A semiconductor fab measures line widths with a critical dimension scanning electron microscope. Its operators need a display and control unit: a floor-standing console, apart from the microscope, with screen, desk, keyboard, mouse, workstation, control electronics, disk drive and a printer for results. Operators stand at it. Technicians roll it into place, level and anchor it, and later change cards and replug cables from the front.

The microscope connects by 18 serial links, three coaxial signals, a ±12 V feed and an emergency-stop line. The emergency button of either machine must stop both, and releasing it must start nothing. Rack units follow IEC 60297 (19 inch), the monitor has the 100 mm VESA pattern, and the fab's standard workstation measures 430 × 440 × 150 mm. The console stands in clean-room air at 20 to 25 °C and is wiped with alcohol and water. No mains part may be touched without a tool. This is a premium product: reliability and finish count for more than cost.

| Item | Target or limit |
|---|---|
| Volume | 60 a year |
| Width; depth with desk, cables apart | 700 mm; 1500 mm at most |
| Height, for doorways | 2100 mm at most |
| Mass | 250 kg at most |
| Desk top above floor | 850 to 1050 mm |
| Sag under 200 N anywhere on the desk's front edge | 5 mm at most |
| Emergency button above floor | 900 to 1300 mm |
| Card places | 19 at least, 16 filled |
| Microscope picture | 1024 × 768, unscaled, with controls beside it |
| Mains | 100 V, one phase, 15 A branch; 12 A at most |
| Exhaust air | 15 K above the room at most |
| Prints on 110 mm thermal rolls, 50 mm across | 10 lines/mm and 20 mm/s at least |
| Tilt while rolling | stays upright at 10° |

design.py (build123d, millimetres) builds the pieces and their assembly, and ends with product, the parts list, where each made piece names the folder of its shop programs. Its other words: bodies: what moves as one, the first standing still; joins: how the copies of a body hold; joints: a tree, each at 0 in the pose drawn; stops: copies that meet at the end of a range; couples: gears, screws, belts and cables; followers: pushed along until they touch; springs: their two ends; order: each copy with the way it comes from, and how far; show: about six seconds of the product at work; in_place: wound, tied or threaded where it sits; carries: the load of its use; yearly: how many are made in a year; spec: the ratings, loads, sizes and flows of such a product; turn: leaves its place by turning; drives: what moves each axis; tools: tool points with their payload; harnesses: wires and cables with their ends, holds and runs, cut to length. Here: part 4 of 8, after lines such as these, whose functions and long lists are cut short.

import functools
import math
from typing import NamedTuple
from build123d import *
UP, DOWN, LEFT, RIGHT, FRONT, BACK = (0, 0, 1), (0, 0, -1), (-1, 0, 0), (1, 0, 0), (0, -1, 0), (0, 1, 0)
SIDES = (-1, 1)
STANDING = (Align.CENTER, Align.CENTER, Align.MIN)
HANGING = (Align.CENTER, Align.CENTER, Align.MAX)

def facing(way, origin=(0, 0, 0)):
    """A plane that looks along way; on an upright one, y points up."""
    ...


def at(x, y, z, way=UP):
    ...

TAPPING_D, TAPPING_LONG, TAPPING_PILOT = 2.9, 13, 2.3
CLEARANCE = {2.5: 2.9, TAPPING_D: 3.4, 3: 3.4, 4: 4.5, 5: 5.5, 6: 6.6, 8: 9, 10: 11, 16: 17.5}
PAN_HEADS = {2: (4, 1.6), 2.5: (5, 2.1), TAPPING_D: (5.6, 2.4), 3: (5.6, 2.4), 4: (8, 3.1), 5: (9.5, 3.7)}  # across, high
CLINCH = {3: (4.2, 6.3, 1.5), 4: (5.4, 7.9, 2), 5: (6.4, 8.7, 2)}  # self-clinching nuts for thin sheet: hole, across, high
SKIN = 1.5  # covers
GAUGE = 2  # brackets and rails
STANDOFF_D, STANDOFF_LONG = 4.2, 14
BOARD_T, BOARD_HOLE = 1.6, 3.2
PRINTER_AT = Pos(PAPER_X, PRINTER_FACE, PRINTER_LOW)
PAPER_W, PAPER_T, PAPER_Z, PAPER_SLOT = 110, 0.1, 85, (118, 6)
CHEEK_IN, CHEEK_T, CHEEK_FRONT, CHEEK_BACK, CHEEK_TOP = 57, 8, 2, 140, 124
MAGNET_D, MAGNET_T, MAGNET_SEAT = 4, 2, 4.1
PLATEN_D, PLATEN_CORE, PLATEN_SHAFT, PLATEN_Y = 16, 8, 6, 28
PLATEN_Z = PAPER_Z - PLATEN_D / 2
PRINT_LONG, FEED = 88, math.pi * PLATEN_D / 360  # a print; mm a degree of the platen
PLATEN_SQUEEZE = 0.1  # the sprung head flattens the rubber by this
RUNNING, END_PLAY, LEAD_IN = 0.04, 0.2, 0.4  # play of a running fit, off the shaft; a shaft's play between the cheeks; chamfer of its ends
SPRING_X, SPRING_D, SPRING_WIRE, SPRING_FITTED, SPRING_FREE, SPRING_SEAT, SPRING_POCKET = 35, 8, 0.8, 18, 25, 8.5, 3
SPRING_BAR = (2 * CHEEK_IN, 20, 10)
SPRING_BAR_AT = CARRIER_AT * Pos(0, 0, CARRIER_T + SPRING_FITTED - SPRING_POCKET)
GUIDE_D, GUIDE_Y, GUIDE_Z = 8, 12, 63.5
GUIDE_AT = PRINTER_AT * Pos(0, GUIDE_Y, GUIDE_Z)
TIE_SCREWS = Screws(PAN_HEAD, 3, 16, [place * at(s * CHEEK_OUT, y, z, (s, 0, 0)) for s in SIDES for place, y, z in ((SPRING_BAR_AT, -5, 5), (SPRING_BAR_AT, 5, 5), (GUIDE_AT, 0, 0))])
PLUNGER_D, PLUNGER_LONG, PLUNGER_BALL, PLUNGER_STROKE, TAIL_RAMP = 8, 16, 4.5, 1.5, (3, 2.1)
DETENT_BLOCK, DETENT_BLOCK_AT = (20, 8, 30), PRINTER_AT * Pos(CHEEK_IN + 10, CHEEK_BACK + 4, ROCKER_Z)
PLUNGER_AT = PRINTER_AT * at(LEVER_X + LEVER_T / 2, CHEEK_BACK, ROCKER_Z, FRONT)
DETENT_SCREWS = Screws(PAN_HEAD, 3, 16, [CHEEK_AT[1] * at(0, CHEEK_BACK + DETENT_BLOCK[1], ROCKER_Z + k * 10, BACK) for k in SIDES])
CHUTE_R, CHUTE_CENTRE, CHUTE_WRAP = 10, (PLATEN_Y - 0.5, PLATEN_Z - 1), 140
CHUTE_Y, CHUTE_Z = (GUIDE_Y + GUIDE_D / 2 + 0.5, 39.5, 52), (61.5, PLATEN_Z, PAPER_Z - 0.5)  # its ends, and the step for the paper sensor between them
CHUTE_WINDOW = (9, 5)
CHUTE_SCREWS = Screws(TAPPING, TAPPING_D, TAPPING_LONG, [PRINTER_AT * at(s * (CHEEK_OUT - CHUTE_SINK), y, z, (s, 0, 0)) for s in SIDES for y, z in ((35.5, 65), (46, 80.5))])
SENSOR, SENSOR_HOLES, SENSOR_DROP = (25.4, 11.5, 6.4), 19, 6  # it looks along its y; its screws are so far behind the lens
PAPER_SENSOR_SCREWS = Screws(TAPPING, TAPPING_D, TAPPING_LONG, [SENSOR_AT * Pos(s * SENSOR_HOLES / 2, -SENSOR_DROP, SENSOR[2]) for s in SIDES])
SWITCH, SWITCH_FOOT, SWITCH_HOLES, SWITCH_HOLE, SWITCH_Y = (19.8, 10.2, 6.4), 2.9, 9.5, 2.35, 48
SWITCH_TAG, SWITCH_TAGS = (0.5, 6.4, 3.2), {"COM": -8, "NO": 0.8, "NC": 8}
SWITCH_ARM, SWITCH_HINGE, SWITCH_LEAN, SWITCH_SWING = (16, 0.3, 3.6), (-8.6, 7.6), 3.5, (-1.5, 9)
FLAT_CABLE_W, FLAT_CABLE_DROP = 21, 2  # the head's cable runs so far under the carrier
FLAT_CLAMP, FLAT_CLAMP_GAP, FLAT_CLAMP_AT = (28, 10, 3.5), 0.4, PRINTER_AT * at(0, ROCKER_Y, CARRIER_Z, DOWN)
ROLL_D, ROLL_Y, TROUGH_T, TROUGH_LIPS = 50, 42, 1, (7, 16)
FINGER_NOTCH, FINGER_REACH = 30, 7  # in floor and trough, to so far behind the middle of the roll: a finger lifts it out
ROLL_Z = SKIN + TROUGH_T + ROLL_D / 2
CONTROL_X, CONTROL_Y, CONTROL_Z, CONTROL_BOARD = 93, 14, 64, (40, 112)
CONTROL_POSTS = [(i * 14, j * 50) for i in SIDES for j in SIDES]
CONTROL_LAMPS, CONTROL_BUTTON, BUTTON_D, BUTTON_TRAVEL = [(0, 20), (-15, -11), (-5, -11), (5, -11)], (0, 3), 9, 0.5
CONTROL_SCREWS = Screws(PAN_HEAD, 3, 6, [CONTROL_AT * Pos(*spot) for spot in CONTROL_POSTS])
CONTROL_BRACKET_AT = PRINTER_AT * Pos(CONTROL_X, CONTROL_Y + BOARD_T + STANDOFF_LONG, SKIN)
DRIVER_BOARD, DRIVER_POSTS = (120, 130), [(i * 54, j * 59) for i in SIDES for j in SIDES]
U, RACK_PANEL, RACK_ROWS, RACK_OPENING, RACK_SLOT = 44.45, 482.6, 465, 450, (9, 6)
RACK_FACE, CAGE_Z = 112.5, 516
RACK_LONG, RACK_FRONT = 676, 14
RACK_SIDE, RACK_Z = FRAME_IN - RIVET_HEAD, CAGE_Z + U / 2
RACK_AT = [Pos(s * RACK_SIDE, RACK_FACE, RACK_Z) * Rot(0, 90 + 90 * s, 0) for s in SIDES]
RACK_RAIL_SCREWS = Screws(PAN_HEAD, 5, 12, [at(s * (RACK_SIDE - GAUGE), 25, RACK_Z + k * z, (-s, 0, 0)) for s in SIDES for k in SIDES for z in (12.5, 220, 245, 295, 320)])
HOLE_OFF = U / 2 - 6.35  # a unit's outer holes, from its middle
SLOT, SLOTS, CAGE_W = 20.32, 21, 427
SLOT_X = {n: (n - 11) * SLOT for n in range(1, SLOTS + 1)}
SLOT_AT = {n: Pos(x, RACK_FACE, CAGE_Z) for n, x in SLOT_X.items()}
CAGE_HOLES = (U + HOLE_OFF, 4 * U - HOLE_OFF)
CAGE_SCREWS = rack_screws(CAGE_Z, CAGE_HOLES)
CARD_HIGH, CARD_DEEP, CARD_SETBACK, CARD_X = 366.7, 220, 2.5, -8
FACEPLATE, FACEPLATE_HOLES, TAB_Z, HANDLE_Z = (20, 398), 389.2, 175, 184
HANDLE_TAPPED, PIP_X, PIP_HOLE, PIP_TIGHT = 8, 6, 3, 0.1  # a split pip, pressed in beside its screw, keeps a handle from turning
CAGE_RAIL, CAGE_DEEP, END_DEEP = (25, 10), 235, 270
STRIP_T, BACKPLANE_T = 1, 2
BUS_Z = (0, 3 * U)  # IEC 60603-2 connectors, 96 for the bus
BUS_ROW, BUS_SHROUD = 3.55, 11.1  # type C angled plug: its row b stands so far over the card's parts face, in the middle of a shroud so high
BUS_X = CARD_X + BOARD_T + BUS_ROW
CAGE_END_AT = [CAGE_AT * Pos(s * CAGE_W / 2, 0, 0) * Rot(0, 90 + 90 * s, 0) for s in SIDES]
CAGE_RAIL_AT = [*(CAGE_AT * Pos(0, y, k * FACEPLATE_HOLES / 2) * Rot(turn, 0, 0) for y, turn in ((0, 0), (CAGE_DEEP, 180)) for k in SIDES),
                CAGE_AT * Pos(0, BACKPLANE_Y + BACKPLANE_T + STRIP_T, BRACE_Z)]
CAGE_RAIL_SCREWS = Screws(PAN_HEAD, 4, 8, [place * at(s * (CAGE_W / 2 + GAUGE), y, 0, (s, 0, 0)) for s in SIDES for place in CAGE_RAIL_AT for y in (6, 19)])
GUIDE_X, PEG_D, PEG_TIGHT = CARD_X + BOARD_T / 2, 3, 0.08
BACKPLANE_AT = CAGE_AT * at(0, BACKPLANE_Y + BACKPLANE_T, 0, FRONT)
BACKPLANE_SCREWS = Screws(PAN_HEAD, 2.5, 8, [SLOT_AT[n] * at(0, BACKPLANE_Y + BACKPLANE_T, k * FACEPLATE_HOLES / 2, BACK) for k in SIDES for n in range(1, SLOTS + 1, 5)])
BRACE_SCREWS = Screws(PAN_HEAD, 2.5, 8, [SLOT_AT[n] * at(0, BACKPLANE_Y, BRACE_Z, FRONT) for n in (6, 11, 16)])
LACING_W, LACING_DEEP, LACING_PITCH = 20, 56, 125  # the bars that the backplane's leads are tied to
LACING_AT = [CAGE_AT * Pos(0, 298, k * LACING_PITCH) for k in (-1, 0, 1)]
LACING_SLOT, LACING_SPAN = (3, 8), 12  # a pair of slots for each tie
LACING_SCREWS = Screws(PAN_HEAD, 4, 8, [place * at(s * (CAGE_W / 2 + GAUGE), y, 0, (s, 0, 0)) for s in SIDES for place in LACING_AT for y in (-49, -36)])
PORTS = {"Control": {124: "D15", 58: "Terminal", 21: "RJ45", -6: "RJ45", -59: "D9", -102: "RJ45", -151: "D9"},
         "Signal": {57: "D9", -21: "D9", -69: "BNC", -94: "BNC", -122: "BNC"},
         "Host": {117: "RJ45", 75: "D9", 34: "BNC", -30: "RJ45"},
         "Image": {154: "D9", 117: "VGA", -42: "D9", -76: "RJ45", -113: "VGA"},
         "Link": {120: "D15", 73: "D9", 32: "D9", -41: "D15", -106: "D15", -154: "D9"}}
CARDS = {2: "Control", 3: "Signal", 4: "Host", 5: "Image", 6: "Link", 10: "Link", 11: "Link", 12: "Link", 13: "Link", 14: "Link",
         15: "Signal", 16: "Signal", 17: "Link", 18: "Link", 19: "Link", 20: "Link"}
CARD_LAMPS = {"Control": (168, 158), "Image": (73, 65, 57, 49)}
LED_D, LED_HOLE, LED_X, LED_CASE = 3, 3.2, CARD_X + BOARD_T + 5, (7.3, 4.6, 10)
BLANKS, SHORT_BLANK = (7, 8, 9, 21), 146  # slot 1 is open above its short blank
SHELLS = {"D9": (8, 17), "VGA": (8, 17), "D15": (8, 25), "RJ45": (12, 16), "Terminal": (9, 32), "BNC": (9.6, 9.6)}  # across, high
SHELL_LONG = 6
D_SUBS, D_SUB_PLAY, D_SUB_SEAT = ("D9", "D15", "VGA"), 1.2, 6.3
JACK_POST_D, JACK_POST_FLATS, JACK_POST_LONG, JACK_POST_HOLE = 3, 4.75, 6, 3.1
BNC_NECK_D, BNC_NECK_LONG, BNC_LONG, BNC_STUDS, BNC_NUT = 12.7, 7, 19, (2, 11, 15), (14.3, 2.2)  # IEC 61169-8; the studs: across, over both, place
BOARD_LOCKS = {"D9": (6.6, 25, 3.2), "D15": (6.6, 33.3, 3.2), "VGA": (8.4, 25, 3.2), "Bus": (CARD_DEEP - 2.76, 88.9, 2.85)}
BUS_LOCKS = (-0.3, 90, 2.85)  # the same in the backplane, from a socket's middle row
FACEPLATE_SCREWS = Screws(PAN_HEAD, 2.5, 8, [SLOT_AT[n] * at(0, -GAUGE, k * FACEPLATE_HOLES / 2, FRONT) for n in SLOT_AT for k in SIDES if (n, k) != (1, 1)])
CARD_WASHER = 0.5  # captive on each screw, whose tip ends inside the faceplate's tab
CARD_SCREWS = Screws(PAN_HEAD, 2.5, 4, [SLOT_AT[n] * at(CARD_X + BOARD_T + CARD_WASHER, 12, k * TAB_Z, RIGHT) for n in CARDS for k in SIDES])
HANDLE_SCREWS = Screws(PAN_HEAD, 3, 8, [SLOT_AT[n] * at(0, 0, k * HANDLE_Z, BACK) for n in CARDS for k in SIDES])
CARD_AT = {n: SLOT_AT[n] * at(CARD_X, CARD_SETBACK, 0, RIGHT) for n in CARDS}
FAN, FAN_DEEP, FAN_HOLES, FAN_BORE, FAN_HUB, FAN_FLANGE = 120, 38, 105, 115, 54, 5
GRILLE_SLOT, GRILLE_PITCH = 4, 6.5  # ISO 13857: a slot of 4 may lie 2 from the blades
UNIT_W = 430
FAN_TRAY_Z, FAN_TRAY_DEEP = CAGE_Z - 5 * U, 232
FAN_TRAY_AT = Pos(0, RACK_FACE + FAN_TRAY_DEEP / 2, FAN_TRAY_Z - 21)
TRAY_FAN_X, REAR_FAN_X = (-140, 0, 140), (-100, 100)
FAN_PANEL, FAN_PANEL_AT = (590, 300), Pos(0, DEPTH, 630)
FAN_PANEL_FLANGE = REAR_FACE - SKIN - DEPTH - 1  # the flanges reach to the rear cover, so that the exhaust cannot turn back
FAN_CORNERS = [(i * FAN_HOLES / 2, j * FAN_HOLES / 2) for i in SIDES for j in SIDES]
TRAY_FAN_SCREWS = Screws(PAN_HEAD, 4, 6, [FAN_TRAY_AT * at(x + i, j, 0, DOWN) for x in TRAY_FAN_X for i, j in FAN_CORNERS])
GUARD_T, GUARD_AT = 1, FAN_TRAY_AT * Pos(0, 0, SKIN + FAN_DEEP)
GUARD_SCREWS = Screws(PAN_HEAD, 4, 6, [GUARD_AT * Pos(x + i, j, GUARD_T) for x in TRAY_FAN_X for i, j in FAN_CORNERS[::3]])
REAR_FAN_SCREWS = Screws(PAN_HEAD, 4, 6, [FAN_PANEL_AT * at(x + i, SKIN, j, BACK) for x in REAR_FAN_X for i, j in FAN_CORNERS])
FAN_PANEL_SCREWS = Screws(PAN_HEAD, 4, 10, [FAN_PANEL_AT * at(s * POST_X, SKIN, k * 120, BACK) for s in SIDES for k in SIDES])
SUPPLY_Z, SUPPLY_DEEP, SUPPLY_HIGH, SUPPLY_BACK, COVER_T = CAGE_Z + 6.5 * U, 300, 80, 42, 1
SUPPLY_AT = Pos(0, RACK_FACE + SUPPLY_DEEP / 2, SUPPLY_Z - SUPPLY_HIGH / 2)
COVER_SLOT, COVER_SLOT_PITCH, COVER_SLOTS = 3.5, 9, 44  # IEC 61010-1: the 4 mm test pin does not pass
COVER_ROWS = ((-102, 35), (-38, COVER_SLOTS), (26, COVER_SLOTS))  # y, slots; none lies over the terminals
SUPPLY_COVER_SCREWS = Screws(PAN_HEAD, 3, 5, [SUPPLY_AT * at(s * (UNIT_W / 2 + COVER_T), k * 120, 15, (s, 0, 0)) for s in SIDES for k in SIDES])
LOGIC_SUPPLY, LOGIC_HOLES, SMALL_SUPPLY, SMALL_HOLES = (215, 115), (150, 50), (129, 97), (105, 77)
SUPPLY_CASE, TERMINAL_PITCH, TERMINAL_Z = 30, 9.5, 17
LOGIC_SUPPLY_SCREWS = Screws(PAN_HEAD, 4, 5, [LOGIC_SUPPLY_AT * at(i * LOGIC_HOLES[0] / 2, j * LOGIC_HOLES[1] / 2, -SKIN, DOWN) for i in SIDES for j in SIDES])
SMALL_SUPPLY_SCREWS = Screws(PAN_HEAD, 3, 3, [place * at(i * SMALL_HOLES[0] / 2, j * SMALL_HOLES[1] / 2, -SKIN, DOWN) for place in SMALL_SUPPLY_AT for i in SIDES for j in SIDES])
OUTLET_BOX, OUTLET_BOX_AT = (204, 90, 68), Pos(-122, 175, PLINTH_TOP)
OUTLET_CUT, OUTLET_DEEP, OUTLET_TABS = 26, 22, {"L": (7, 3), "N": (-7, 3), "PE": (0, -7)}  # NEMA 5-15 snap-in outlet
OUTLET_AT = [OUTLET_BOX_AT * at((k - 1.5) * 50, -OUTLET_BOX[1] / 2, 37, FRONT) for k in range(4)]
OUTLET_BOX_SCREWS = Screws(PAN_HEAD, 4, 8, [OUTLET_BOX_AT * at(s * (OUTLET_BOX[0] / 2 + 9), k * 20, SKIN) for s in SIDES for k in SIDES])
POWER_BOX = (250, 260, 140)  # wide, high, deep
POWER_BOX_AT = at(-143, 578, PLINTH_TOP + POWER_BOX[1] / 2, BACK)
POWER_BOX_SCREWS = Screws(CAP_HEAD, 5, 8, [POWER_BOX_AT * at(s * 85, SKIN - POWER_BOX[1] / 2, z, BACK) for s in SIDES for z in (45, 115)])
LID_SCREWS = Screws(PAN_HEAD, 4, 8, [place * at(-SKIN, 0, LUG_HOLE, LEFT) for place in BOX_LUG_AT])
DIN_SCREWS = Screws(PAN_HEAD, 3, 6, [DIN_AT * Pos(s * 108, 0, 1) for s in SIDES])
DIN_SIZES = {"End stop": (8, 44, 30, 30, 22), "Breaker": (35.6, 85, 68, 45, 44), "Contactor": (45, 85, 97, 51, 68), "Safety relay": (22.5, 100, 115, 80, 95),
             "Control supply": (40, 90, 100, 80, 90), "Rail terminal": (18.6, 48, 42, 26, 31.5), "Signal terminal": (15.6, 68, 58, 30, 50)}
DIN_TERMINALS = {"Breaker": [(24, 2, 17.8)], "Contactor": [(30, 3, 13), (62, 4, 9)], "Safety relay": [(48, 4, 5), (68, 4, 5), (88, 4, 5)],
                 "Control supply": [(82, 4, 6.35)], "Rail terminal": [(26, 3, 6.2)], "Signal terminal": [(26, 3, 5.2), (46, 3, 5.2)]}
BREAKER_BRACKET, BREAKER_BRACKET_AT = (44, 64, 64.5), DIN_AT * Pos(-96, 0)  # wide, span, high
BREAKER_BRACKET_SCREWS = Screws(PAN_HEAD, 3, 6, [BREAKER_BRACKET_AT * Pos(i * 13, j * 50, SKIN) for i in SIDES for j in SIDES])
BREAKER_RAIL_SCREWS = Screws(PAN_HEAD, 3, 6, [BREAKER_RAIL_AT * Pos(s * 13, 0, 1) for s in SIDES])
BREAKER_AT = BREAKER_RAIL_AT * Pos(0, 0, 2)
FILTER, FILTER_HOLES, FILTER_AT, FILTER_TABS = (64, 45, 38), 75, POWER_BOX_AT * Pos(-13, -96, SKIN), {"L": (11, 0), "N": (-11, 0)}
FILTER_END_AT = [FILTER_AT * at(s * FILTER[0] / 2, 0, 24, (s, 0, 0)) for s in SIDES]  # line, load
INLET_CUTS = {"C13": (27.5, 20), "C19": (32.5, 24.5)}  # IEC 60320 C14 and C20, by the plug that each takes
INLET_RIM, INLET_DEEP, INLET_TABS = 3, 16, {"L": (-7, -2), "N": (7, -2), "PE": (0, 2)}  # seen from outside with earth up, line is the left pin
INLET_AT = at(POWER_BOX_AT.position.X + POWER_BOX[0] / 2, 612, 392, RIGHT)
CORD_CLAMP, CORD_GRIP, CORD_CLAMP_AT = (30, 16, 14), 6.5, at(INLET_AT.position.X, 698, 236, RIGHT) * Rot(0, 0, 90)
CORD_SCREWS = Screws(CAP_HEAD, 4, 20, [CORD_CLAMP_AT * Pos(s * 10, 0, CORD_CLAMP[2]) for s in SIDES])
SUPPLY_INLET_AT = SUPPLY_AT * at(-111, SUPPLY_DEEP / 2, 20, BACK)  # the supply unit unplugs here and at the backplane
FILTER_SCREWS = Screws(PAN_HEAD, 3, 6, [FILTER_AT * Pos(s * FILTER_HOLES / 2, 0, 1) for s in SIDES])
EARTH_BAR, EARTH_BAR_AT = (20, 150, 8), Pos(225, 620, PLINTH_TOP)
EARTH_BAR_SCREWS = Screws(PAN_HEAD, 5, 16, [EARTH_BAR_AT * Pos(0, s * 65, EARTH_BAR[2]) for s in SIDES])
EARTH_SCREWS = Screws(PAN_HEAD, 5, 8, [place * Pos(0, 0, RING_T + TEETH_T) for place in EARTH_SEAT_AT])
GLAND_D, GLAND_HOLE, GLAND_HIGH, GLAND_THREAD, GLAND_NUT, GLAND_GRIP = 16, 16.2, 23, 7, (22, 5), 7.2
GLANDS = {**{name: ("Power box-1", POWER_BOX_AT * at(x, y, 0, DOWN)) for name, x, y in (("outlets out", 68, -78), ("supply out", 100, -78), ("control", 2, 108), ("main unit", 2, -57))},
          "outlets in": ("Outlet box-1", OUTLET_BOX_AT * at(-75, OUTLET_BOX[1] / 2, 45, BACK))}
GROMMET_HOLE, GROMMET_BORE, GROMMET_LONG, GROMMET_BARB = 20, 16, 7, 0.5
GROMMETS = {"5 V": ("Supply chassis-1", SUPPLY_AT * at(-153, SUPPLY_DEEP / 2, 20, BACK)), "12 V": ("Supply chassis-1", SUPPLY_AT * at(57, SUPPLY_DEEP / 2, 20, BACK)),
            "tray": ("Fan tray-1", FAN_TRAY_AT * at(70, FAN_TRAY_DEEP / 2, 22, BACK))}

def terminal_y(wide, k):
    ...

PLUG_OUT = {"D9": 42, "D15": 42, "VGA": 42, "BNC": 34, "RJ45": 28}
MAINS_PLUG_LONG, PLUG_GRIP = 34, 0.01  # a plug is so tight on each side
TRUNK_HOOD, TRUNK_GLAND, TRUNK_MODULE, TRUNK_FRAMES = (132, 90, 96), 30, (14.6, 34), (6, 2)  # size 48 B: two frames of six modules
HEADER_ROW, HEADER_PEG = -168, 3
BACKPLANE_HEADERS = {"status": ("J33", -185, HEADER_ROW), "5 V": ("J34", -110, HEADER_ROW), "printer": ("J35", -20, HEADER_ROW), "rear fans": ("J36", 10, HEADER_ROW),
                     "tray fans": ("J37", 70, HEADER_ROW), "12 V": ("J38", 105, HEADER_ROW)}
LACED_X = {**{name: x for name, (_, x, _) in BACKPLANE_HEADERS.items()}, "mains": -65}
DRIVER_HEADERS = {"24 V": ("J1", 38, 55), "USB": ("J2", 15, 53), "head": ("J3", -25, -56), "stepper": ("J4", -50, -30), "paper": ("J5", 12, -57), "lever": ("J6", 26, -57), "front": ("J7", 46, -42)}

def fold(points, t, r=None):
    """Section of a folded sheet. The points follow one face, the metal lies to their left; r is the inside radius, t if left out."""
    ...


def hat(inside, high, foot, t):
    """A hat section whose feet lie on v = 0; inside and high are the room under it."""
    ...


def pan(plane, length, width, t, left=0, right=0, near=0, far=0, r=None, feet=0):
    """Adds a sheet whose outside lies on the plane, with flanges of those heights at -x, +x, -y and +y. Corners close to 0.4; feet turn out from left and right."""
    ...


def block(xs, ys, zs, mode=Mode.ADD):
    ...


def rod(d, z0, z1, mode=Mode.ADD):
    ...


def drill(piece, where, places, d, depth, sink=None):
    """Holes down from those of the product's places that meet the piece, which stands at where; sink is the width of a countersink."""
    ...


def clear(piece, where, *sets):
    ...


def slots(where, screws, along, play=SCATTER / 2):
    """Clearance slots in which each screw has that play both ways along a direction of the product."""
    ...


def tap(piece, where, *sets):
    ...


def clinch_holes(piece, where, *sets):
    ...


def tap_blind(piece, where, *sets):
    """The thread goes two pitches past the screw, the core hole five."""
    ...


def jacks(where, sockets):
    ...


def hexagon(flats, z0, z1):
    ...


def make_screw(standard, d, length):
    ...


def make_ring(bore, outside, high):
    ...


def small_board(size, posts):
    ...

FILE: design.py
def make_paper_chute():
    (front, step, back), (low, shelf, top) = CHUTE_Y, CHUTE_Z
    with BuildPart() as chute:
        with BuildSketch(Plane.YZ):
            with BuildLine():
                wrap = CenterArc(CHUTE_CENTRE, CHUTE_R, -90, CHUTE_WRAP)
                floor, tip = wrap @ 0, wrap @ 1
                Polyline(floor, (front + 3, floor.Y), (front, floor.Y - 1), (front, low), (step, low), (step, shelf), (back, shelf), (back, top), (tip.X, top), tip)
            make_face()
        extrude(amount=CHEEK_IN, both=True)
        with Locations(at(0, step, shelf - SENSOR[2] / 2, BACK)):
            Box(*CHUTE_WINDOW, step - CHUTE_CENTRE[0], align=HANGING, mode=Mode.SUBTRACT)
        for screws in (CHUTE_SCREWS, PAPER_SENSOR_SCREWS):
            drill(chute, PRINTER_AT, screws.places, TAPPING_PILOT, screws.length + 2)
    return chute.part


def make_photo_sensor():
    wide, high, thick = SENSOR
    with BuildPart() as sensor:
        block((-wide / 2, wide / 2), (-high, 0), (0, thick))
        block((-4.5, 4.5), (-0.5, 0), (1.5, thick - 1.5), Mode.SUBTRACT)  # lenses
        with Locations((0, -SENSOR_DROP)), GridLocations(SENSOR_HOLES, 0, 2, 1):
            Hole(1.6)
    return sensor.part


def make_head_switch():
    with BuildPart() as case:
        with Locations((0, -SWITCH_FOOT)):
            Box(*SWITCH, align=(Align.CENTER, Align.MIN, Align.MIN))
        chamfer(case.edges().filter_by(Axis.Z), 0.4)
        with GridLocations(SWITCH_HOLES, 0, 2, 1):
            Hole(SWITCH_HOLE / 2)
        with Locations((*SWITCH_HINGE, SWITCH[2] / 2)):
            Cylinder(0.65, SWITCH_ARM[2] + 0.2, mode=Mode.SUBTRACT)
        with Locations(*[(x, -SWITCH_FOOT, SWITCH[2] / 2) for x in SWITCH_TAGS.values()]):
            Box(*SWITCH_TAG, align=(Align.CENTER, Align.MAX, Align.CENTER))
    return case.part


def make_head_switch_arm():
    with BuildPart() as arm:
        Cylinder(0.6, SWITCH_ARM[2])  # rolled end, the hinge
        Box(*SWITCH_ARM, align=(Align.MIN, Align.CENTER, Align.CENTER))
    return arm.part


def make_head_spring():
    return make_ring(SPRING_D - 2 * SPRING_WIRE, SPRING_D, SPRING_FITTED)


def make_spring_bar():
    with BuildPart() as bar:
        Box(*SPRING_BAR, align=STANDING)
        with GridLocations(2 * SPRING_X, 0, 2, 1):
            rod(SPRING_SEAT, 0, SPRING_POCKET, Mode.SUBTRACT)
        tap_blind(bar, SPRING_BAR_AT, TIE_SCREWS)
    return bar.part


def make_guide_rod():
    with BuildPart() as guide:
        with Locations(facing(RIGHT)):
            Cylinder(GUIDE_D / 2, 2 * CHEEK_IN)
        chamfer(guide.edges().filter_by(GeomType.CIRCLE), LEAD_IN)
        tap_blind(guide, GUIDE_AT, TIE_SCREWS)
    return guide.part


def finger_notch(y):
    with BuildSketch() as notch, Locations((0, y + FINGER_REACH)):
        RectangleRounded(FINGER_NOTCH, ROLL_D, 8, align=(Align.CENTER, Align.MAX))
    extrude(notch.sketch, amount=ROLL_D / 4, mode=Mode.SUBTRACT)


def make_paper_trough():
    flat, (front, back) = (ROLL_D / 2 + TROUGH_T) * math.tan(math.radians(22.5)), TROUGH_LIPS
    with BuildPart() as trough:
        extrude(Plane.YZ * fold([(-flat - front, front), (-flat, 0), (flat, 0), (flat + back, back)], TROUGH_T), amount=CHEEK_IN - 1, both=True)
        finger_notch(0)
    return trough.part


def make_paper_roll():
    with BuildPart() as roll:
        with Locations(facing(RIGHT)):
            Cylinder(ROLL_D / 2, PAPER_W)
            Hole(6)
    return roll.part


def make_paper_web():
    """From the top of the roll round the guide rod and the platen, its coated side outward."""
    centres = [Vector(ROLL_Y, ROLL_Z), Vector(GUIDE_Y, GUIDE_Z), Vector(PLATEN_Y, PLATEN_Z)]
    radii = [ROLL_D / 2, -GUIDE_D / 2 - PAPER_T, PLATEN_D / 2 + PLATEN_SQUEEZE]
    first, second = ((b - a).normalized().rotate(Axis.Z, -90 - math.degrees(math.asin((rb - ra) / (b - a).length))) for a, b, ra, rb in zip(centres, centres[1:], radii, radii[1:]))
    last = Vector(0, -1).rotate(Axis.Z, CHUTE_WRAP + 20)
    with BuildPart() as web:
        with BuildSketch(Plane.YZ):
            with BuildLine():
                faces = [[centres[k] + way * (radii[k] + off) for k, way in ((0, first), (1, first), (1, second), (2, second), (2, last))] for off in (0, PAPER_T)]
                for spots in faces:
                    for k in (0, 2):
                        TangentArc(*spots[k + 1:k + 3], tangent=Line(*spots[k:k + 2]) % 1)
                for k in (0, -1):
                    Line(faces[0][k], faces[1][k])
            make_face()
        extrude(amount=PAPER_W / 2, both=True)
    return web.part


def make_print():
    with BuildPart() as sheet:
        block((-PAPER_W / 2, PAPER_W / 2), (0, PLATEN_Y + PRINT_LONG + 2), (0, PAPER_T))
    return sheet.part


def make_detent_block():
    with BuildPart() as detent:
        Box(*DETENT_BLOCK)
        drill(detent, DETENT_BLOCK_AT, [PLUNGER_AT], PLUNGER_D, DETENT_BLOCK[1])
        clear(detent, DETENT_BLOCK_AT, DETENT_SCREWS)
    return detent.part


def make_plunger():
    with BuildPart() as plunger:
        rod(PLUNGER_D, -PLUNGER_LONG, 0)
        chamfer(plunger.edges().filter_by(GeomType.CIRCLE), 0.7)
        rod(PLUNGER_BALL + 0.1, -PLUNGER_BALL, 0, Mode.SUBTRACT)
        block((-PLUNGER_D, PLUNGER_D), (-0.6, 0.6), (-PLUNGER_LONG, 1.5 - PLUNGER_LONG), Mode.SUBTRACT)
    return plunger.part


def make_plunger_ball():
    with BuildPart() as ball:
        Sphere(PLUNGER_BALL / 2)
    return ball.part


def make_magnet():
    with BuildPart() as magnet:
        rod(MAGNET_D, 0, MAGNET_T)
    return magnet.part


def make_board_bracket():
    with BuildPart() as bracket:
        extrude(Plane.YZ * fold([(-SKIN, CONTROL_Z + CONTROL_BOARD[1] / 2), (-SKIN, 0), (28, 0)], SKIN), amount=CONTROL_BOARD[0] / 2, both=True)
        drill(bracket, CONTROL_BRACKET_AT, CONTROL_SCREWS.places, STANDOFF_D, STANDOFF_LONG + BOARD_T)
        with BuildSketch(Plane.XZ), Locations((0, CONTROL_Z - SKIN)):
            RectangleRounded(26, 76, 3)  # the plugs pass here
        extrude(amount=SKIN, mode=Mode.SUBTRACT)
    return bracket.part


def make_printer_board():
    return small_board(CONTROL_BOARD, CONTROL_POSTS)


def make_driver_board():
    with BuildPart() as board:
        add(small_board(DRIVER_BOARD, DRIVER_POSTS))
        with Locations(DRIVER_HEADERS["24 V"][1:]), Locations((0, 5.8)):
            Hole(HEADER_PEG / 2)
    return board.part


def make_printer_lamp():
    with BuildPart() as lamp:
        rod(4, 0, CONTROL_Y + 0.5)
        fillet(lamp.edges().sort_by(Axis.Z)[-1], 1)
    return lamp.part


def make_feed_switch():
    with BuildPart() as body:
        Box(12, 12, 6, align=STANDING)
        block((-2.05, 2.05), (-2.05, 2.05), (1, 6), Mode.SUBTRACT)
    return body.part


def make_feed_button():
    with BuildPart() as button:
        rod(BUTTON_D, 6 + BUTTON_TRAVEL, CONTROL_Y + 2.5)
        fillet(button.edges().sort_by(Axis.Z)[-1], 1)
        block((-2, 2), (-2, 2), (1 + BUTTON_TRAVEL, 7))
    return button.part


# ======== Rack and card cage

def make_rack_rail():
    with BuildPart() as rail:
        extrude(fold([(RACK_SIDE - RACK_OPENING / 2, GAUGE), (0, GAUGE), (0, RACK_FRONT - RACK_FACE)], GAUGE), amount=RACK_LONG / 2, both=True)
        with BuildSketch(Plane.XZ), Locations((RACK_SIDE - RACK_ROWS / 2, 0)), GridLocations(0, U, 1, 14), GridLocations(0, HOLE_OFF, 1, 3):
            Circle(CLINCH[CAGE_SCREWS.d][0] / 2)
        extrude(amount=-GAUGE, mode=Mode.SUBTRACT)
        clear(rail, RACK_AT[0], RACK_RAIL_SCREWS)
    return rail.part


def rack_panel(units):
    with BuildPart() as panel:
        with BuildSketch():
            RectangleRounded(RACK_PANEL, units * U - 0.8, 1.5)
            with GridLocations(RACK_ROWS, (units - 1) * U + 2 * HOLE_OFF, 2, 2):
                SlotOverall(*RACK_SLOT, mode=Mode.SUBTRACT)
        extrude(amount=GAUGE)
    return panel.part


def make_rack_panel():
    return rack_panel(1)


def make_fan_tray_front():
    return rack_panel(1)


def make_supply_panel():
    return rack_panel(2)


def make_cage_end():
    with BuildPart() as end:
        extrude(fold([((CAGE_W - RACK_PANEL) / 2, -GAUGE), (0, -GAUGE), (0, END_DEEP)], GAUGE), amount=4.5 * U - 0.4, both=True)
        for where in CAGE_END_AT:
            clear(end, where, CAGE_RAIL_SCREWS, LACING_SCREWS)
        with BuildSketch(Plane.XZ), Locations(*[((CAGE_W - RACK_ROWS) / 2, k * z) for k in SIDES for z in CAGE_HOLES]):
            SlotOverall(*RACK_SLOT)
        extrude(amount=GAUGE, mode=Mode.SUBTRACT)
    return end.part


def make_cage_rail():
    deep, high = CAGE_RAIL
    with BuildPart() as rail:
        block((-CAGE_W / 2, CAGE_W / 2), (0, deep), (-high / 2, high / 2))
        tap_blind(rail, Pos(), FACEPLATE_SCREWS._replace(places=[at(x, -GAUGE, 0, FRONT) for x in SLOT_X.values()]))
        with Locations((GUIDE_X, deep / 2)), GridLocations(SLOT, 0, SLOTS, 1):
            Hole(PEG_D / 2)
        tap_blind(rail, CAGE_RAIL_AT[0], CAGE_RAIL_SCREWS)
    return rail.part


def make_lacing_bar():
    with BuildPart() as bar:
        extrude(fold([(CAGE_W / 2, -LACING_DEEP), (CAGE_W / 2, 0), (-CAGE_W / 2, 0), (-CAGE_W / 2, -LACING_DEEP)], GAUGE), amount=LACING_W / 2, both=True)
        with BuildSketch(Plane.XZ):
            with Locations([(x + s * LACING_SPAN / 2, 0) for x in LACED_X.values() for s in SIDES]):
                SlotOverall(*LACING_SLOT[::-1], rotation=90)
        extrude(amount=2 * GAUGE, both=True, mode=Mode.SUBTRACT)
        clinch_holes(bar, LACING_AT[0], LACING_SCREWS)
    return bar.part


def make_insulating_strip():
    with BuildPart() as strip:
        with BuildSketch(Plane.XZ):
            Rectangle(CAGE_W - 1, CAGE_RAIL[1])
            with GridLocations(SLOT, 0, SLOTS, 1):
                Circle(CLEARANCE[2.5] / 2, mode=Mode.SUBTRACT)
        extrude(amount=STRIP_T)
    return strip.part


def make_card_guide():
    floor = (FACEPLATE_HOLES - CAGE_RAIL[1] - CARD_HIGH) / 2 - 0.1
    with BuildPart() as guide:
        Box(6, CAGE_DEEP - 14, floor + 2.2, align=STANDING)
        block((-1, 1), (-CAGE_DEEP, CAGE_DEEP), (floor, floor + 3), Mode.SUBTRACT)
        with GridLocations(0, CAGE_DEEP - CAGE_RAIL[0], 1, 2):
            rod(PEG_D + PEG_TIGHT, -5, 0)
            block((-PEG_D, PEG_D), (-0.3, 0.3), (-5, -0.5), Mode.SUBTRACT)  # the halves spring
    return guide.part


def make_backplane():
    with BuildPart() as board:
        Box(CAGE_W - 1, FACEPLATE[1], BACKPLANE_T, align=STANDING)
        off, apart, d = BUS_LOCKS
        with Locations(*[(SLOT_X[n] + BUS_X + off, z) for n in CARDS for z in BUS_Z]), GridLocations(0, apart, 1, 2):
            Hole(d / 2)
        with Locations(BACKPLANE_HEADERS["5 V"][1:]), Locations((0, -3.2)), GridLocations(21.7, 0, 2, 1):
            Hole(HEADER_PEG / 2)
        clear(board, BACKPLANE_AT, BACKPLANE_SCREWS, BRACE_SCREWS)
    return board.part


def make_bus_socket():
    with BuildPart() as socket:
        block((-4.25, 4.25), (-42.5, 42.5), (0, 11.5))
        block((-4.25, 4.25), (-47, 47), (0, 2.4))
    return socket.part


def make_bus_plug():
    """On the card's parts side; x runs to the backplane from the card's rear edge."""
    with BuildPart() as plug:
        block((-5.5, 1.5), (-47, 47), (0, 6))
        block((-11, 0), (-40, 40), (0, 8.5))  # the bent pins
        with Locations((0, 0, BUS_ROW)):
            block((0, 7.5), (-44, 44), (-BUS_SHROUD / 2, BUS_SHROUD / 2))  # the shroud lies wholly past the card's edge
            block((2, 7.5), (-42.6, 42.6), (-4.35, 4.35), Mode.SUBTRACT)
    return plug.part


def card(kind):
    with BuildPart() as board:
        block((0, CARD_DEEP), (-CARD_HIGH / 2, CARD_HIGH / 2), (0, BOARD_T))
        for z, socket in (*PORTS[kind].items(), *((z, "Bus") for z in BUS_Z)):
            if socket in BOARD_LOCKS:
                x, apart, d = BOARD_LOCKS[socket]
                with Locations((x, z)), GridLocations(0, apart, 1, 2):
                    Hole(d / 2)
        clear(board, CARD_AT[2], CARD_SCREWS)
    return board.part


def make_control_card():
    return card("Control")


def make_signal_card():
    return card("Signal")


def make_host_card():
    return card("Host")


def make_image_card():
    return card("Image")


def make_link_card():
    return card("Link")


def shell_outline(kind, play=0):
    across, high = SHELLS[kind]
    if kind == "BNC":
        Circle(across / 2 + play)
    else:
        RectangleRounded(across + 2 * play, high + 2 * play, (0.5 if kind in ("RJ45", "Terminal") else 2.5) + play)


def faceplate(ports, lamps=()):
    wide, high = FACEPLATE
    with BuildPart() as plate:
        with BuildSketch(Plane.XZ):
            Rectangle(wide, high)
            with GridLocations(0, FACEPLATE_HOLES, 1, 2):
                Circle(CLEARANCE[2.5] / 2, mode=Mode.SUBTRACT)
            for z, kind in ports.items():
                with BuildSketch(mode=Mode.SUBTRACT), Locations((0, z)):
                    if kind in D_SUBS:
                        shell_outline(kind, D_SUB_PLAY)
                        with GridLocations(0, BOARD_LOCKS[kind][1], 1, 2):
                            Circle(JACK_POST_HOLE / 2)
                    elif kind == "BNC":
                        Circle(BNC_NECK_D / 2 + 0.25)
                    else:
                        shell_outline(kind, 0.3)
            for z in lamps:
                with Locations((LED_X, z)):
                    Circle(LED_HOLE / 2, mode=Mode.SUBTRACT)
        extrude(amount=GAUGE)
        for k in SIDES if ports else ():
            block((-wide / 2, -wide / 2 + 5), (-GAUGE, 0), (k * TAB_Z - 6.5, k * TAB_Z + 6.5), Mode.SUBTRACT)
            extrude(Pos(0, 0, k * TAB_Z) * fold([(-wide / 2, 16), (-wide / 2, -GAUGE), (-wide / 2 + 5, -GAUGE)], GAUGE), amount=4.5, both=True)  # tab for the card
            with Locations(at(PIP_X, 0, k * HANDLE_Z, FRONT)):
                rod(PIP_HOLE, 0, GAUGE, Mode.SUBTRACT)
        if ports:
            clear(plate, SLOT_AT[2], HANDLE_SCREWS)
            tap(plate, SLOT_AT[2], CARD_SCREWS)
    return plate.part


def make_control_faceplate():
    return faceplate(PORTS["Control"], CARD_LAMPS["Control"])


def make_signal_faceplate():
    return faceplate(PORTS["Signal"])


def make_host_faceplate():
    return faceplate(PORTS["Host"])


def make_image_faceplate():
    return faceplate(PORTS["Image"], CARD_LAMPS["Image"])


def make_link_faceplate():
    return faceplate(PORTS["Link"])


def make_blank_faceplate():
    return faceplate({})


def make_short_faceplate():
    with BuildPart() as plate:
        add(faceplate({}))
        split(bisect_by=Plane.XY.offset(SHORT_BLANK - FACEPLATE[1] / 2), keep=Keep.BOTTOM)
    return plate.part


def make_card_handle():
    with BuildPart() as handle:
        with BuildSketch(Plane.YZ):
            Polygon((-5, 0), (5, 0), (5, 3), (2, 5), (2, 12), (5, 14), (5, 17), (-5, 17), (-5, 14), (-2, 12), (-2, 5), (-5, 3), align=None)
        extrude(amount=9, both=True)
        rod(7, 0, 14)
        rod(HANDLE_SCREWS.d, 0, HANDLE_TAPPED, Mode.SUBTRACT)
        with Locations((PIP_X, 0)):
            rod(PIP_HOLE + PIP_TIGHT, -GAUGE, 0)
            block((-0.3, 0.3), (-PIP_HOLE, PIP_HOLE), (-GAUGE, 0), Mode.SUBTRACT)
    return handle.part


def make_socket(kind):
    """A right-angle board socket; z = 0 is the back of the faceplate."""
    high = SHELLS[kind][1] / 2 + (7 if kind in D_SUBS else 2.2 if kind == "BNC" else 1)
    with BuildPart() as socket:
        block((CARD_X + BOARD_T, 6.4), (-high, high), (-14, 0))
        with BuildSketch():
            shell_outline(kind)
        extrude(amount=BNC_LONG if kind == "BNC" else SHELL_LONG)
        if kind == "BNC":
            rod(BNC_NECK_D, 0, BNC_NECK_LONG)
            with Locations(at(0, 0, BNC_STUDS[2], BACK)):
                Cylinder(BNC_STUDS[0] / 2, BNC_STUDS[1])
        if kind in D_SUBS:
            with GridLocations(0, BOARD_LOCKS[kind][1], 1, 2):
                rod(JACK_POST_D, -JACK_POST_LONG, 0, Mode.SUBTRACT)
        with BuildSketch(Plane.XY.offset(-8 if kind == "RJ45" else 3)):
            if kind == "RJ45":
                Rectangle(8, 11.7)
            else:
                shell_outline(kind, -0.4 if kind == "Terminal" else -1)
        extrude(amount=20, mode=Mode.SUBTRACT)
    return socket.part


def make_jack_post():
    with BuildPart() as post:
        hexagon(JACK_POST_FLATS, 0, D_SUB_SEAT - GAUGE)
        rod(JACK_POST_D, -JACK_POST_LONG, 0)
        rod(JACK_POST_D, 0.7, D_SUB_SEAT, Mode.SUBTRACT)
    return post.part


def make_card_screw():
    with BuildPart() as screw:
        add(make_screw(*CARD_SCREWS[:3]))
        rod(PAN_HEADS[CARD_SCREWS.d][0], -CARD_WASHER, 0)
    return screw.part


def make_card_lamp():
    """An LED in an angled holder, placed like a socket."""
    with BuildPart() as lamp:
        with Locations((LED_X, 0)):
            rod(LED_D, 0, GAUGE + 1.5)
        fillet(lamp.edges().sort_by(Axis.Z)[-1], 1.2)
        with Locations((CARD_X + BOARD_T, 0)):
            Box(*LED_CASE, align=(Align.MIN, Align.CENTER, Align.MAX))
    return lamp.part


# ======== Air and power

def make_fan_frame():
    with BuildPart() as frame:
        with BuildSketch(Plane.XY, Plane.XY.offset(FAN_DEEP - FAN_FLANGE)):
            RectangleRounded(FAN, FAN, 6)
            with Locations(*FAN_CORNERS):
                Circle(2, mode=Mode.SUBTRACT)
        extrude(amount=FAN_FLANGE)
        rod(FAN - 1, 0, FAN_DEEP)
        rod(FAN_BORE, 0, FAN_DEEP, Mode.SUBTRACT)
        rod(FAN_HUB, 0, 4.5)
        rod(30, 4.5, 24)  # stator
        for turn in (0, 90):
            Box(FAN_BORE + 1, 4.5, 4.5, rotation=(0, 0, turn), align=STANDING)
    return frame.part


def make_fan_rotor():
    low, high, tip = 5, FAN_DEEP - 1, FAN_BORE / 2 - 1.5
    with BuildPart() as blade:
        for radius, lean in ((FAN_HUB / 2 - 4, 48), (tip + 2, 32)):
            half = 0.44 * (high - low) / math.sin(math.radians(lean))
            with BuildSketch(Plane((radius, 0, (low + high) / 2), (0, math.cos(math.radians(lean)), math.sin(math.radians(lean))), RIGHT)):
                Rectangle(2 * half, 1.6)
        loft()
        rod(2 * tip, low, high, Mode.INTERSECT)
    with BuildPart() as rotor:
        rod(FAN_HUB, low, high)
        with PolarLocations(0, 5):
            add(blade.part)
        rod(30.2, low, 24.1, Mode.SUBTRACT)
    return rotor.part


def grille(plane, centres):
    """Finger-proof slots over each fan."""
    with BuildSketch(plane) as slots:
        for x in centres:
            for off in (GRILLE_PITCH * k for k in range(-8, 9)):
                with Locations((x + off, 0)):
                    SlotOverall(2 * round(math.sqrt((FAN_BORE / 2) ** 2 - off ** 2)) - 4, GRILLE_SLOT, rotation=90)
    extrude(slots.sketch, amount=SKIN, mode=Mode.SUBTRACT)


def entries(piece, where, host):
    for fittings, d in ((GLANDS, GLAND_HOLE), (GROMMETS, GROMMET_HOLE)):
        for on, place in fittings.values():
            if on == host:
                drill(piece, where, [place], d, SKIN)


def make_fan_tray():
    with BuildPart() as tray:
        pan(Plane.XY, UNIT_W, FAN_TRAY_DEEP, SKIN, 42, 42, 42, 42)
        grille(Plane.XY, TRAY_FAN_X)
        entries(tray, FAN_TRAY_AT, "Fan tray-1")
        clear(tray, FAN_TRAY_AT, TRAY_FAN_SCREWS)
    return tray.part


def make_fan_guard():
    with BuildPart() as guard:
        with BuildSketch():
            RectangleRounded(2 * TRAY_FAN_X[-1] + FAN + 4, FAN + 4, 6)
        extrude(amount=GUARD_T)
        grille(Plane.XY, TRAY_FAN_X)
        clear(guard, GUARD_AT, GUARD_SCREWS)
    return guard.part


def make_fan_panel():
    with BuildPart() as panel:
        pan(facing(BACK), *FAN_PANEL, SKIN, near=FAN_PANEL_FLANGE, far=FAN_PANEL_FLANGE)
        grille(facing(BACK), REAR_FAN_X)
        clear(panel, FAN_PANEL_AT, REAR_FAN_SCREWS)
        slots(FAN_PANEL_AT, FAN_PANEL_SCREWS, RIGHT)
    return panel.part


def make_supply_chassis():
    with BuildPart() as chassis:
        pan(Plane.XY, UNIT_W, SUPPLY_DEEP, SKIN, left=70, right=70, near=70, far=SUPPLY_BACK)
        entries(chassis, SUPPLY_AT, "Supply chassis-1")
        with Locations(SUPPLY_AT.inverse() * SUPPLY_INLET_AT):
            Box(*INLET_CUTS["C13"], SKIN, align=HANGING, mode=Mode.SUBTRACT)
        clear(chassis, SUPPLY_AT, LOGIC_SUPPLY_SCREWS, SMALL_SUPPLY_SCREWS)
        clinch_holes(chassis, SUPPLY_AT, SUPPLY_COVER_SCREWS)
    return chassis.part

def make_supply_cover():
    skirt = SUPPLY_HIGH - 3
    with BuildPart() as cover:
        pan(facing(DOWN, (0, 1, SUPPLY_HIGH)), UNIT_W + 2 * COVER_T, SUPPLY_DEEP + 1, COVER_T, left=skirt, right=skirt, near=SUPPLY_HIGH - SUPPLY_BACK + 6)
        with BuildSketch(Plane.XY.offset(SUPPLY_HIGH)):
            for y, count in COVER_ROWS:
                with Locations(((count - COVER_SLOTS) * COVER_SLOT_PITCH / 2, y)), GridLocations(COVER_SLOT_PITCH, 0, count, 1):
                    SlotOverall(52, COVER_SLOT, rotation=90)
        extrude(amount=-COVER_T, mode=Mode.SUBTRACT)
        with BuildSketch(facing(BACK, (0, SUPPLY_DEEP / 2, 0))):
            with Locations((0, 58)), GridLocations(COVER_SLOT_PITCH, 0, COVER_SLOTS, 1):
                SlotOverall(28, COVER_SLOT, rotation=90)
        extrude(amount=2, mode=Mode.SUBTRACT)
        clear(cover, SUPPLY_AT, SUPPLY_COVER_SCREWS)
    return cover.part


def make_supply(long, wide, holes, thread, tapped_deep, terminals, vents):
    with BuildPart() as supply:
        block((-long / 2, long / 2 - 17), (-wide / 2, wide / 2), (0, SUPPLY_CASE))
        Box(long, wide, 1.5, align=STANDING)
        with Locations((long / 2 - 9.5, terminal_y(wide, (terminals - 1) / 2))):
            Box(15, terminals * TERMINAL_PITCH + 1.5, TERMINAL_Z, align=STANDING)
            with GridLocations(0, TERMINAL_PITCH, 1, terminals + 1):
                Box(15, 1.5, SUPPLY_CASE - 5, align=STANDING)
            with Locations((1, 0, TERMINAL_Z)), GridLocations(0, TERMINAL_PITCH, 1, terminals):
                rod(6.65, 0, 2.5)
                block((-2.85, 2.85), (-0.5, 0.5), (1.7, 2.5), Mode.SUBTRACT)
        with Locations(at(long / 2 - 17, wide / 2 - 5, SUPPLY_CASE / 2, RIGHT)):
            rod(5, 0, 4)  # trims the voltage
        with Locations((-8.5, 0, SUPPLY_CASE)), GridLocations(8, 8, *vents):
            rod(5, -1, 0, Mode.SUBTRACT)
        with GridLocations(*holes, 2, 2):
            rod(thread, 0, tapped_deep, Mode.SUBTRACT)
    return supply.part


def make_small_supply():
    return make_supply(*SMALL_SUPPLY, SMALL_HOLES, 3, 2, 7, (12, 10))


def make_outlet_box():
    wide, deep, high = OUTLET_BOX
    with BuildPart() as box:
        pan(facing(DOWN, (0, 0, high)), wide, deep, SKIN, high, high, high - 0.5, high - 0.5, feet=17)
        with Locations(*[OUTLET_BOX_AT.inverse() * place for place in OUTLET_AT]):
            Box(OUTLET_CUT, OUTLET_CUT, SKIN, align=HANGING, mode=Mode.SUBTRACT)
        entries(box, OUTLET_BOX_AT, "Outlet box-1")
        clear(box, OUTLET_BOX_AT, OUTLET_BOX_SCREWS)
    return box.part


def blades(mode, grip=0):
    """The pins of NEMA 5-15."""
    with Locations((0, 3)), GridLocations(12.7, 0, 2, 1):
        Box(1.5 - 2 * grip, 6.4, 16, align=HANGING, mode=mode)
    with Locations((0, -8.9)):
        rod(4.8 - 2 * grip, -18, 0, mode)


def tabs(spots):
    """Push-on tabs 6.3 x 0.8."""
    with Locations(*spots.values()):
        Box(0.8, 6.3, 8, align=STANDING)


def snap_in_body(wide, high, deep):
    Box(wide - 0.1, high - 0.1, deep, align=HANGING)
    with BuildSketch(Plane.XZ) as catches:
        Polygon((-wide / 2 - 0.5, -SKIN), (-wide / 2 + 1, -12), (wide / 2 - 1, -12), (wide / 2 + 0.5, -SKIN), align=None)
    extrude(catches.sketch, amount=4, both=True)


def make_outlet():
    with BuildPart() as outlet:
        Box(OUTLET_CUT + 3, OUTLET_CUT + 3, 2, align=STANDING)
        snap_in_body(OUTLET_CUT, OUTLET_CUT, OUTLET_DEEP)
        with Locations((0, 0, 2)):
            blades(Mode.SUBTRACT, PLUG_GRIP)
        with Locations((0, 0, -OUTLET_DEEP - 8)):
            tabs(OUTLET_TABS)
    return outlet.part


def make_mains_inlet(by):
    with BuildPart() as inlet:
        with BuildSketch():
            RectangleRounded(*(size + 4 for size in INLET_CUTS[by]), 2)
        extrude(amount=INLET_RIM)
        snap_in_body(*INLET_CUTS[by], INLET_DEEP)
        jacks(Pos(), {"mains": (by, Pos(0, 0, INLET_RIM))})
        with Locations((0, 0, -INLET_DEEP - 8)):
            tabs(INLET_TABS)
    return inlet.part


def make_power_box():
    with BuildPart() as box:
        pan(Plane.XY, *POWER_BOX[:2], SKIN, *[POWER_BOX[2]] * 4)
        with Locations(POWER_BOX_AT.inverse() * INLET_AT):
            Box(*INLET_CUTS["C19"], SKIN, align=HANGING, mode=Mode.SUBTRACT)
        entries(box, POWER_BOX_AT, "Power box-1")
        clear(box, POWER_BOX_AT, POWER_BOX_SCREWS)
        clinch_holes(box, POWER_BOX_AT, DIN_SCREWS, FILTER_SCREWS, BREAKER_BRACKET_SCREWS, CORD_SCREWS)
    return box.part


def make_power_box_lid():
    with BuildPart() as lid:
        with BuildSketch():
            RectangleRounded(POWER_BOX[0], POWER_BOX[1] - 1, 3)
            with Locations(tuple((POWER_BOX_AT.inverse() * BREAKER_AT).position)[:2]):
                Rectangle(DIN_SIZES["Breaker"][0] + 1, DIN_SIZES["Breaker"][3] + 2, mode=Mode.SUBTRACT)
        extrude(amount=SKIN)
        clear(lid, POWER_BOX_AT * Pos(0, 0, POWER_BOX[2]), LID_SCREWS)
    return lid.part


def make_breaker_bracket():
    wide, span, high = BREAKER_BRACKET
    with BuildPart() as bracket:
        extrude(Plane.YZ * hat(span, high, 25, SKIN), amount=wide / 2, both=True)
        clear(bracket, BREAKER_BRACKET_AT, BREAKER_BRACKET_SCREWS)
        clinch_holes(bracket, BREAKER_BRACKET_AT, BREAKER_RAIL_SCREWS)
    return bracket.part


def make_din_rail(long, where, screws):
    with BuildPart() as rail:
        extrude(Plane.YZ * fold([(-17.5, 6.5), (-13.5, 6.5), (-13.5, 0), (13.5, 0), (13.5, 6.5), (17.5, 6.5)], 1, 0.8), amount=long / 2, both=True)
        clear(rail, where, screws)
    return rail.part


def make_din_device(name):
    wide, high, deep, nose, shoulder = DIN_SIZES[name]
    with BuildPart() as device:
        Box(wide, high, shoulder + 5.5, align=STANDING)
        Box(wide, nose, deep + 5.5, align=STANDING)
        Box(wide, 32, 5.5, align=STANDING, mode=Mode.SUBTRACT)
        block((-wide, wide), (-17.6, 17.6), (4.4, 5.5), Mode.SUBTRACT)
        for depth, poles, pitch in DIN_TERMINALS.get(name, ()):
            entry = min(pitch - 1.2, 8)
            with Locations((0, 0, depth)), GridLocations(pitch, high, poles, 2):
                Box(entry, 12, entry, mode=Mode.SUBTRACT)
        if name in DIN_TERMINALS:
            with Locations((0, 0, shoulder + 5.5)), GridLocations(pitch, (high + nose) / 2, poles, 2):
                rod(entry, -4, 0, Mode.SUBTRACT)  # wells of the terminal screws
        if name == "Breaker":
            block((-15, 15), (2, 8), (deep, deep + 14))  # toggle
    return device.part


def make_mains_filter():
    with BuildPart() as can:
        Box(*FILTER, align=STANDING)
        fillet(can.edges().filter_by(Axis.Z), 3)
        with BuildSketch():
            SlotOverall(FILTER_HOLES + 10, 12)
        extrude(amount=1)
        with Locations(*[FILTER_AT.inverse() * place for place in FILTER_END_AT]):
            tabs(FILTER_TABS)
        clear(can, FILTER_AT, FILTER_SCREWS)
    return can.part


def make_earth_bar():
    with BuildPart() as bar:
        Box(*EARTH_BAR, align=STANDING)
        clear(bar, EARTH_BAR_AT, EARTH_BAR_SCREWS)
        tap(bar, EARTH_BAR_AT, EARTH_SCREWS)
    return bar.part


# ======== Plugs and cable fittings

def make_plug(kind):
    """Placed like its socket."""
    end, high = PLUG_OUT[kind], SHELLS[kind][1] / 2 + 7
    with BuildPart() as plug:
        if kind == "RJ45":
            block((-4 - PLUG_GRIP, 4 + PLUG_GRIP), (-5.85, 5.85), (-8, 10))
            block((-5.5, 5.5), (-7, 7), (10, 20))
            rod(8, 20, end)
            return plug.part
        if kind == "BNC":
            rod(14, BNC_NECK_LONG + 2, 23)
            rod(9, 23, end)
            Box(BNC_STUDS[0] + 0.2, BNC_STUDS[1] + 0.4, BNC_STUDS[2] + 1.2, align=STANDING, mode=Mode.SUBTRACT)
        else:
            with BuildSketch(Plane.YZ):
                Polygon((-high, D_SUB_SEAT), (high, D_SUB_SEAT), (high, 16), (7, 32), (-7, 32), (-high, 16), align=None)
            extrude(amount=7.5, both=True)
            with BuildSketch(Plane.XY.offset(D_SUB_SEAT)):
                shell_outline(kind, 0.5)
            extrude(amount=-SHELL_LONG)
            rod(11, 32, end)
            with GridLocations(0, BOARD_LOCKS[kind][1], 1, 2):
                rod(5, 16, 34)  # thumb screws
                rod(JACK_POST_D, D_SUB_SEAT - JACK_POST_D, D_SUB_SEAT)
        with BuildSketch():
            shell_outline(kind, -PLUG_GRIP)
        extrude(amount=BNC_LONG if kind == "BNC" else SHELL_LONG, mode=Mode.SUBTRACT)
    return plug.part


def make_mains_plug():
    with BuildPart() as plug:
        rod(36, 0, MAINS_PLUG_LONG - 8)
        fillet(plug.edges().sort_by(Axis.Z)[-1], 6)
        rod(14, MAINS_PLUG_LONG - 8, MAINS_PLUG_LONG)
        blades(Mode.ADD)
    return plug.part


def make_trunk_plug():
    long, wide, high = TRUNK_HOOD
    mouth = TRUNK_GLAND + high
    with BuildPart() as hood:
        block((-long / 2, long / 2), (-wide / 2, wide / 2), (TRUNK_GLAND, mouth))
        chamfer(hood.edges().filter_by(Axis.Y).group_by(Axis.Z)[0], 28)
        fillet(hood.edges().filter_by_position(Axis.Z, 0, mouth - 1), 4)
        rod(48, 0, TRUNK_GLAND)
        hexagon(50, 6, 20)
        with Locations(at(0, 0, mouth - 16, RIGHT)):
            Cylinder(4, long + 14)  # pins for the socket's latch
        with Locations((0, 0, mouth)):
            Box(long - 10, wide - 10, 12, align=HANGING, mode=Mode.SUBTRACT)
        with Locations((0, 0, mouth - 12)), GridLocations(TRUNK_MODULE[0] + 0.4, TRUNK_MODULE[1] + 4, *TRUNK_FRAMES):
            Box(*TRUNK_MODULE, 10, align=STANDING)
            with Locations((0, 0, 10)):
                Box(*(size - 3 for size in TRUNK_MODULE), 8, align=HANGING, mode=Mode.SUBTRACT)
    return hood.part


def make_tie_mount():
    with BuildPart() as mount:
        Box(19, 19, 1.5, align=STANDING)
        Box(5, 10, 5, align=STANDING)
        block((-3, 3), (-3, 3), (1.5, 3.7), Mode.SUBTRACT)
    return mount.part


def make_cord_clamp():
    """One of two like halves."""
    wide, long, high = CORD_CLAMP
    with BuildPart() as half:
        with BuildSketch():
            RectangleRounded(wide, long, 3)
        extrude(amount=high / 2)
        with Locations(at(0, 0, high / 2, FRONT)):
            Cylinder(CORD_GRIP / 2, long, mode=Mode.SUBTRACT)
        with Locations(*[at(0, s * long / 2, high / 2, (0, s, 0)) for s in SIDES]):
            Cone(CORD_GRIP / 2, CORD_GRIP / 2 + 1, 1.5, align=HANGING, mode=Mode.SUBTRACT)  # flared mouths
        clear(half, CORD_CLAMP_AT, CORD_SCREWS)
    return half.part


def make_flat_cable_clamp():
    with BuildPart() as clamp:
        Box(*FLAT_CLAMP, align=STANDING)
        fillet(clamp.edges().filter_by(Axis.Y).group_by(Axis.Z)[-1], 1)
        with Locations((0, 0, FLAT_CABLE_DROP)):
            Box(FLAT_CABLE_W + 1, FLAT_CLAMP[1], FLAT_CLAMP_GAP, mode=Mode.SUBTRACT)
    return clamp.part


def make_gland():
    """Tightened on its cable."""
    with BuildPart() as gland:
        rod(18, 15, GLAND_HIGH)
        fillet(gland.edges().sort_by(Axis.Z)[-1], 3.5)
        rod(GLAND_D, -GLAND_THREAD, 15)
        hexagon(19, 0, 5.5)
        hexagon(19, 6.5, 15)
        Hole(GLAND_GRIP / 2)
        rod(10.8, -GLAND_THREAD, 12, Mode.SUBTRACT)
    return gland.part
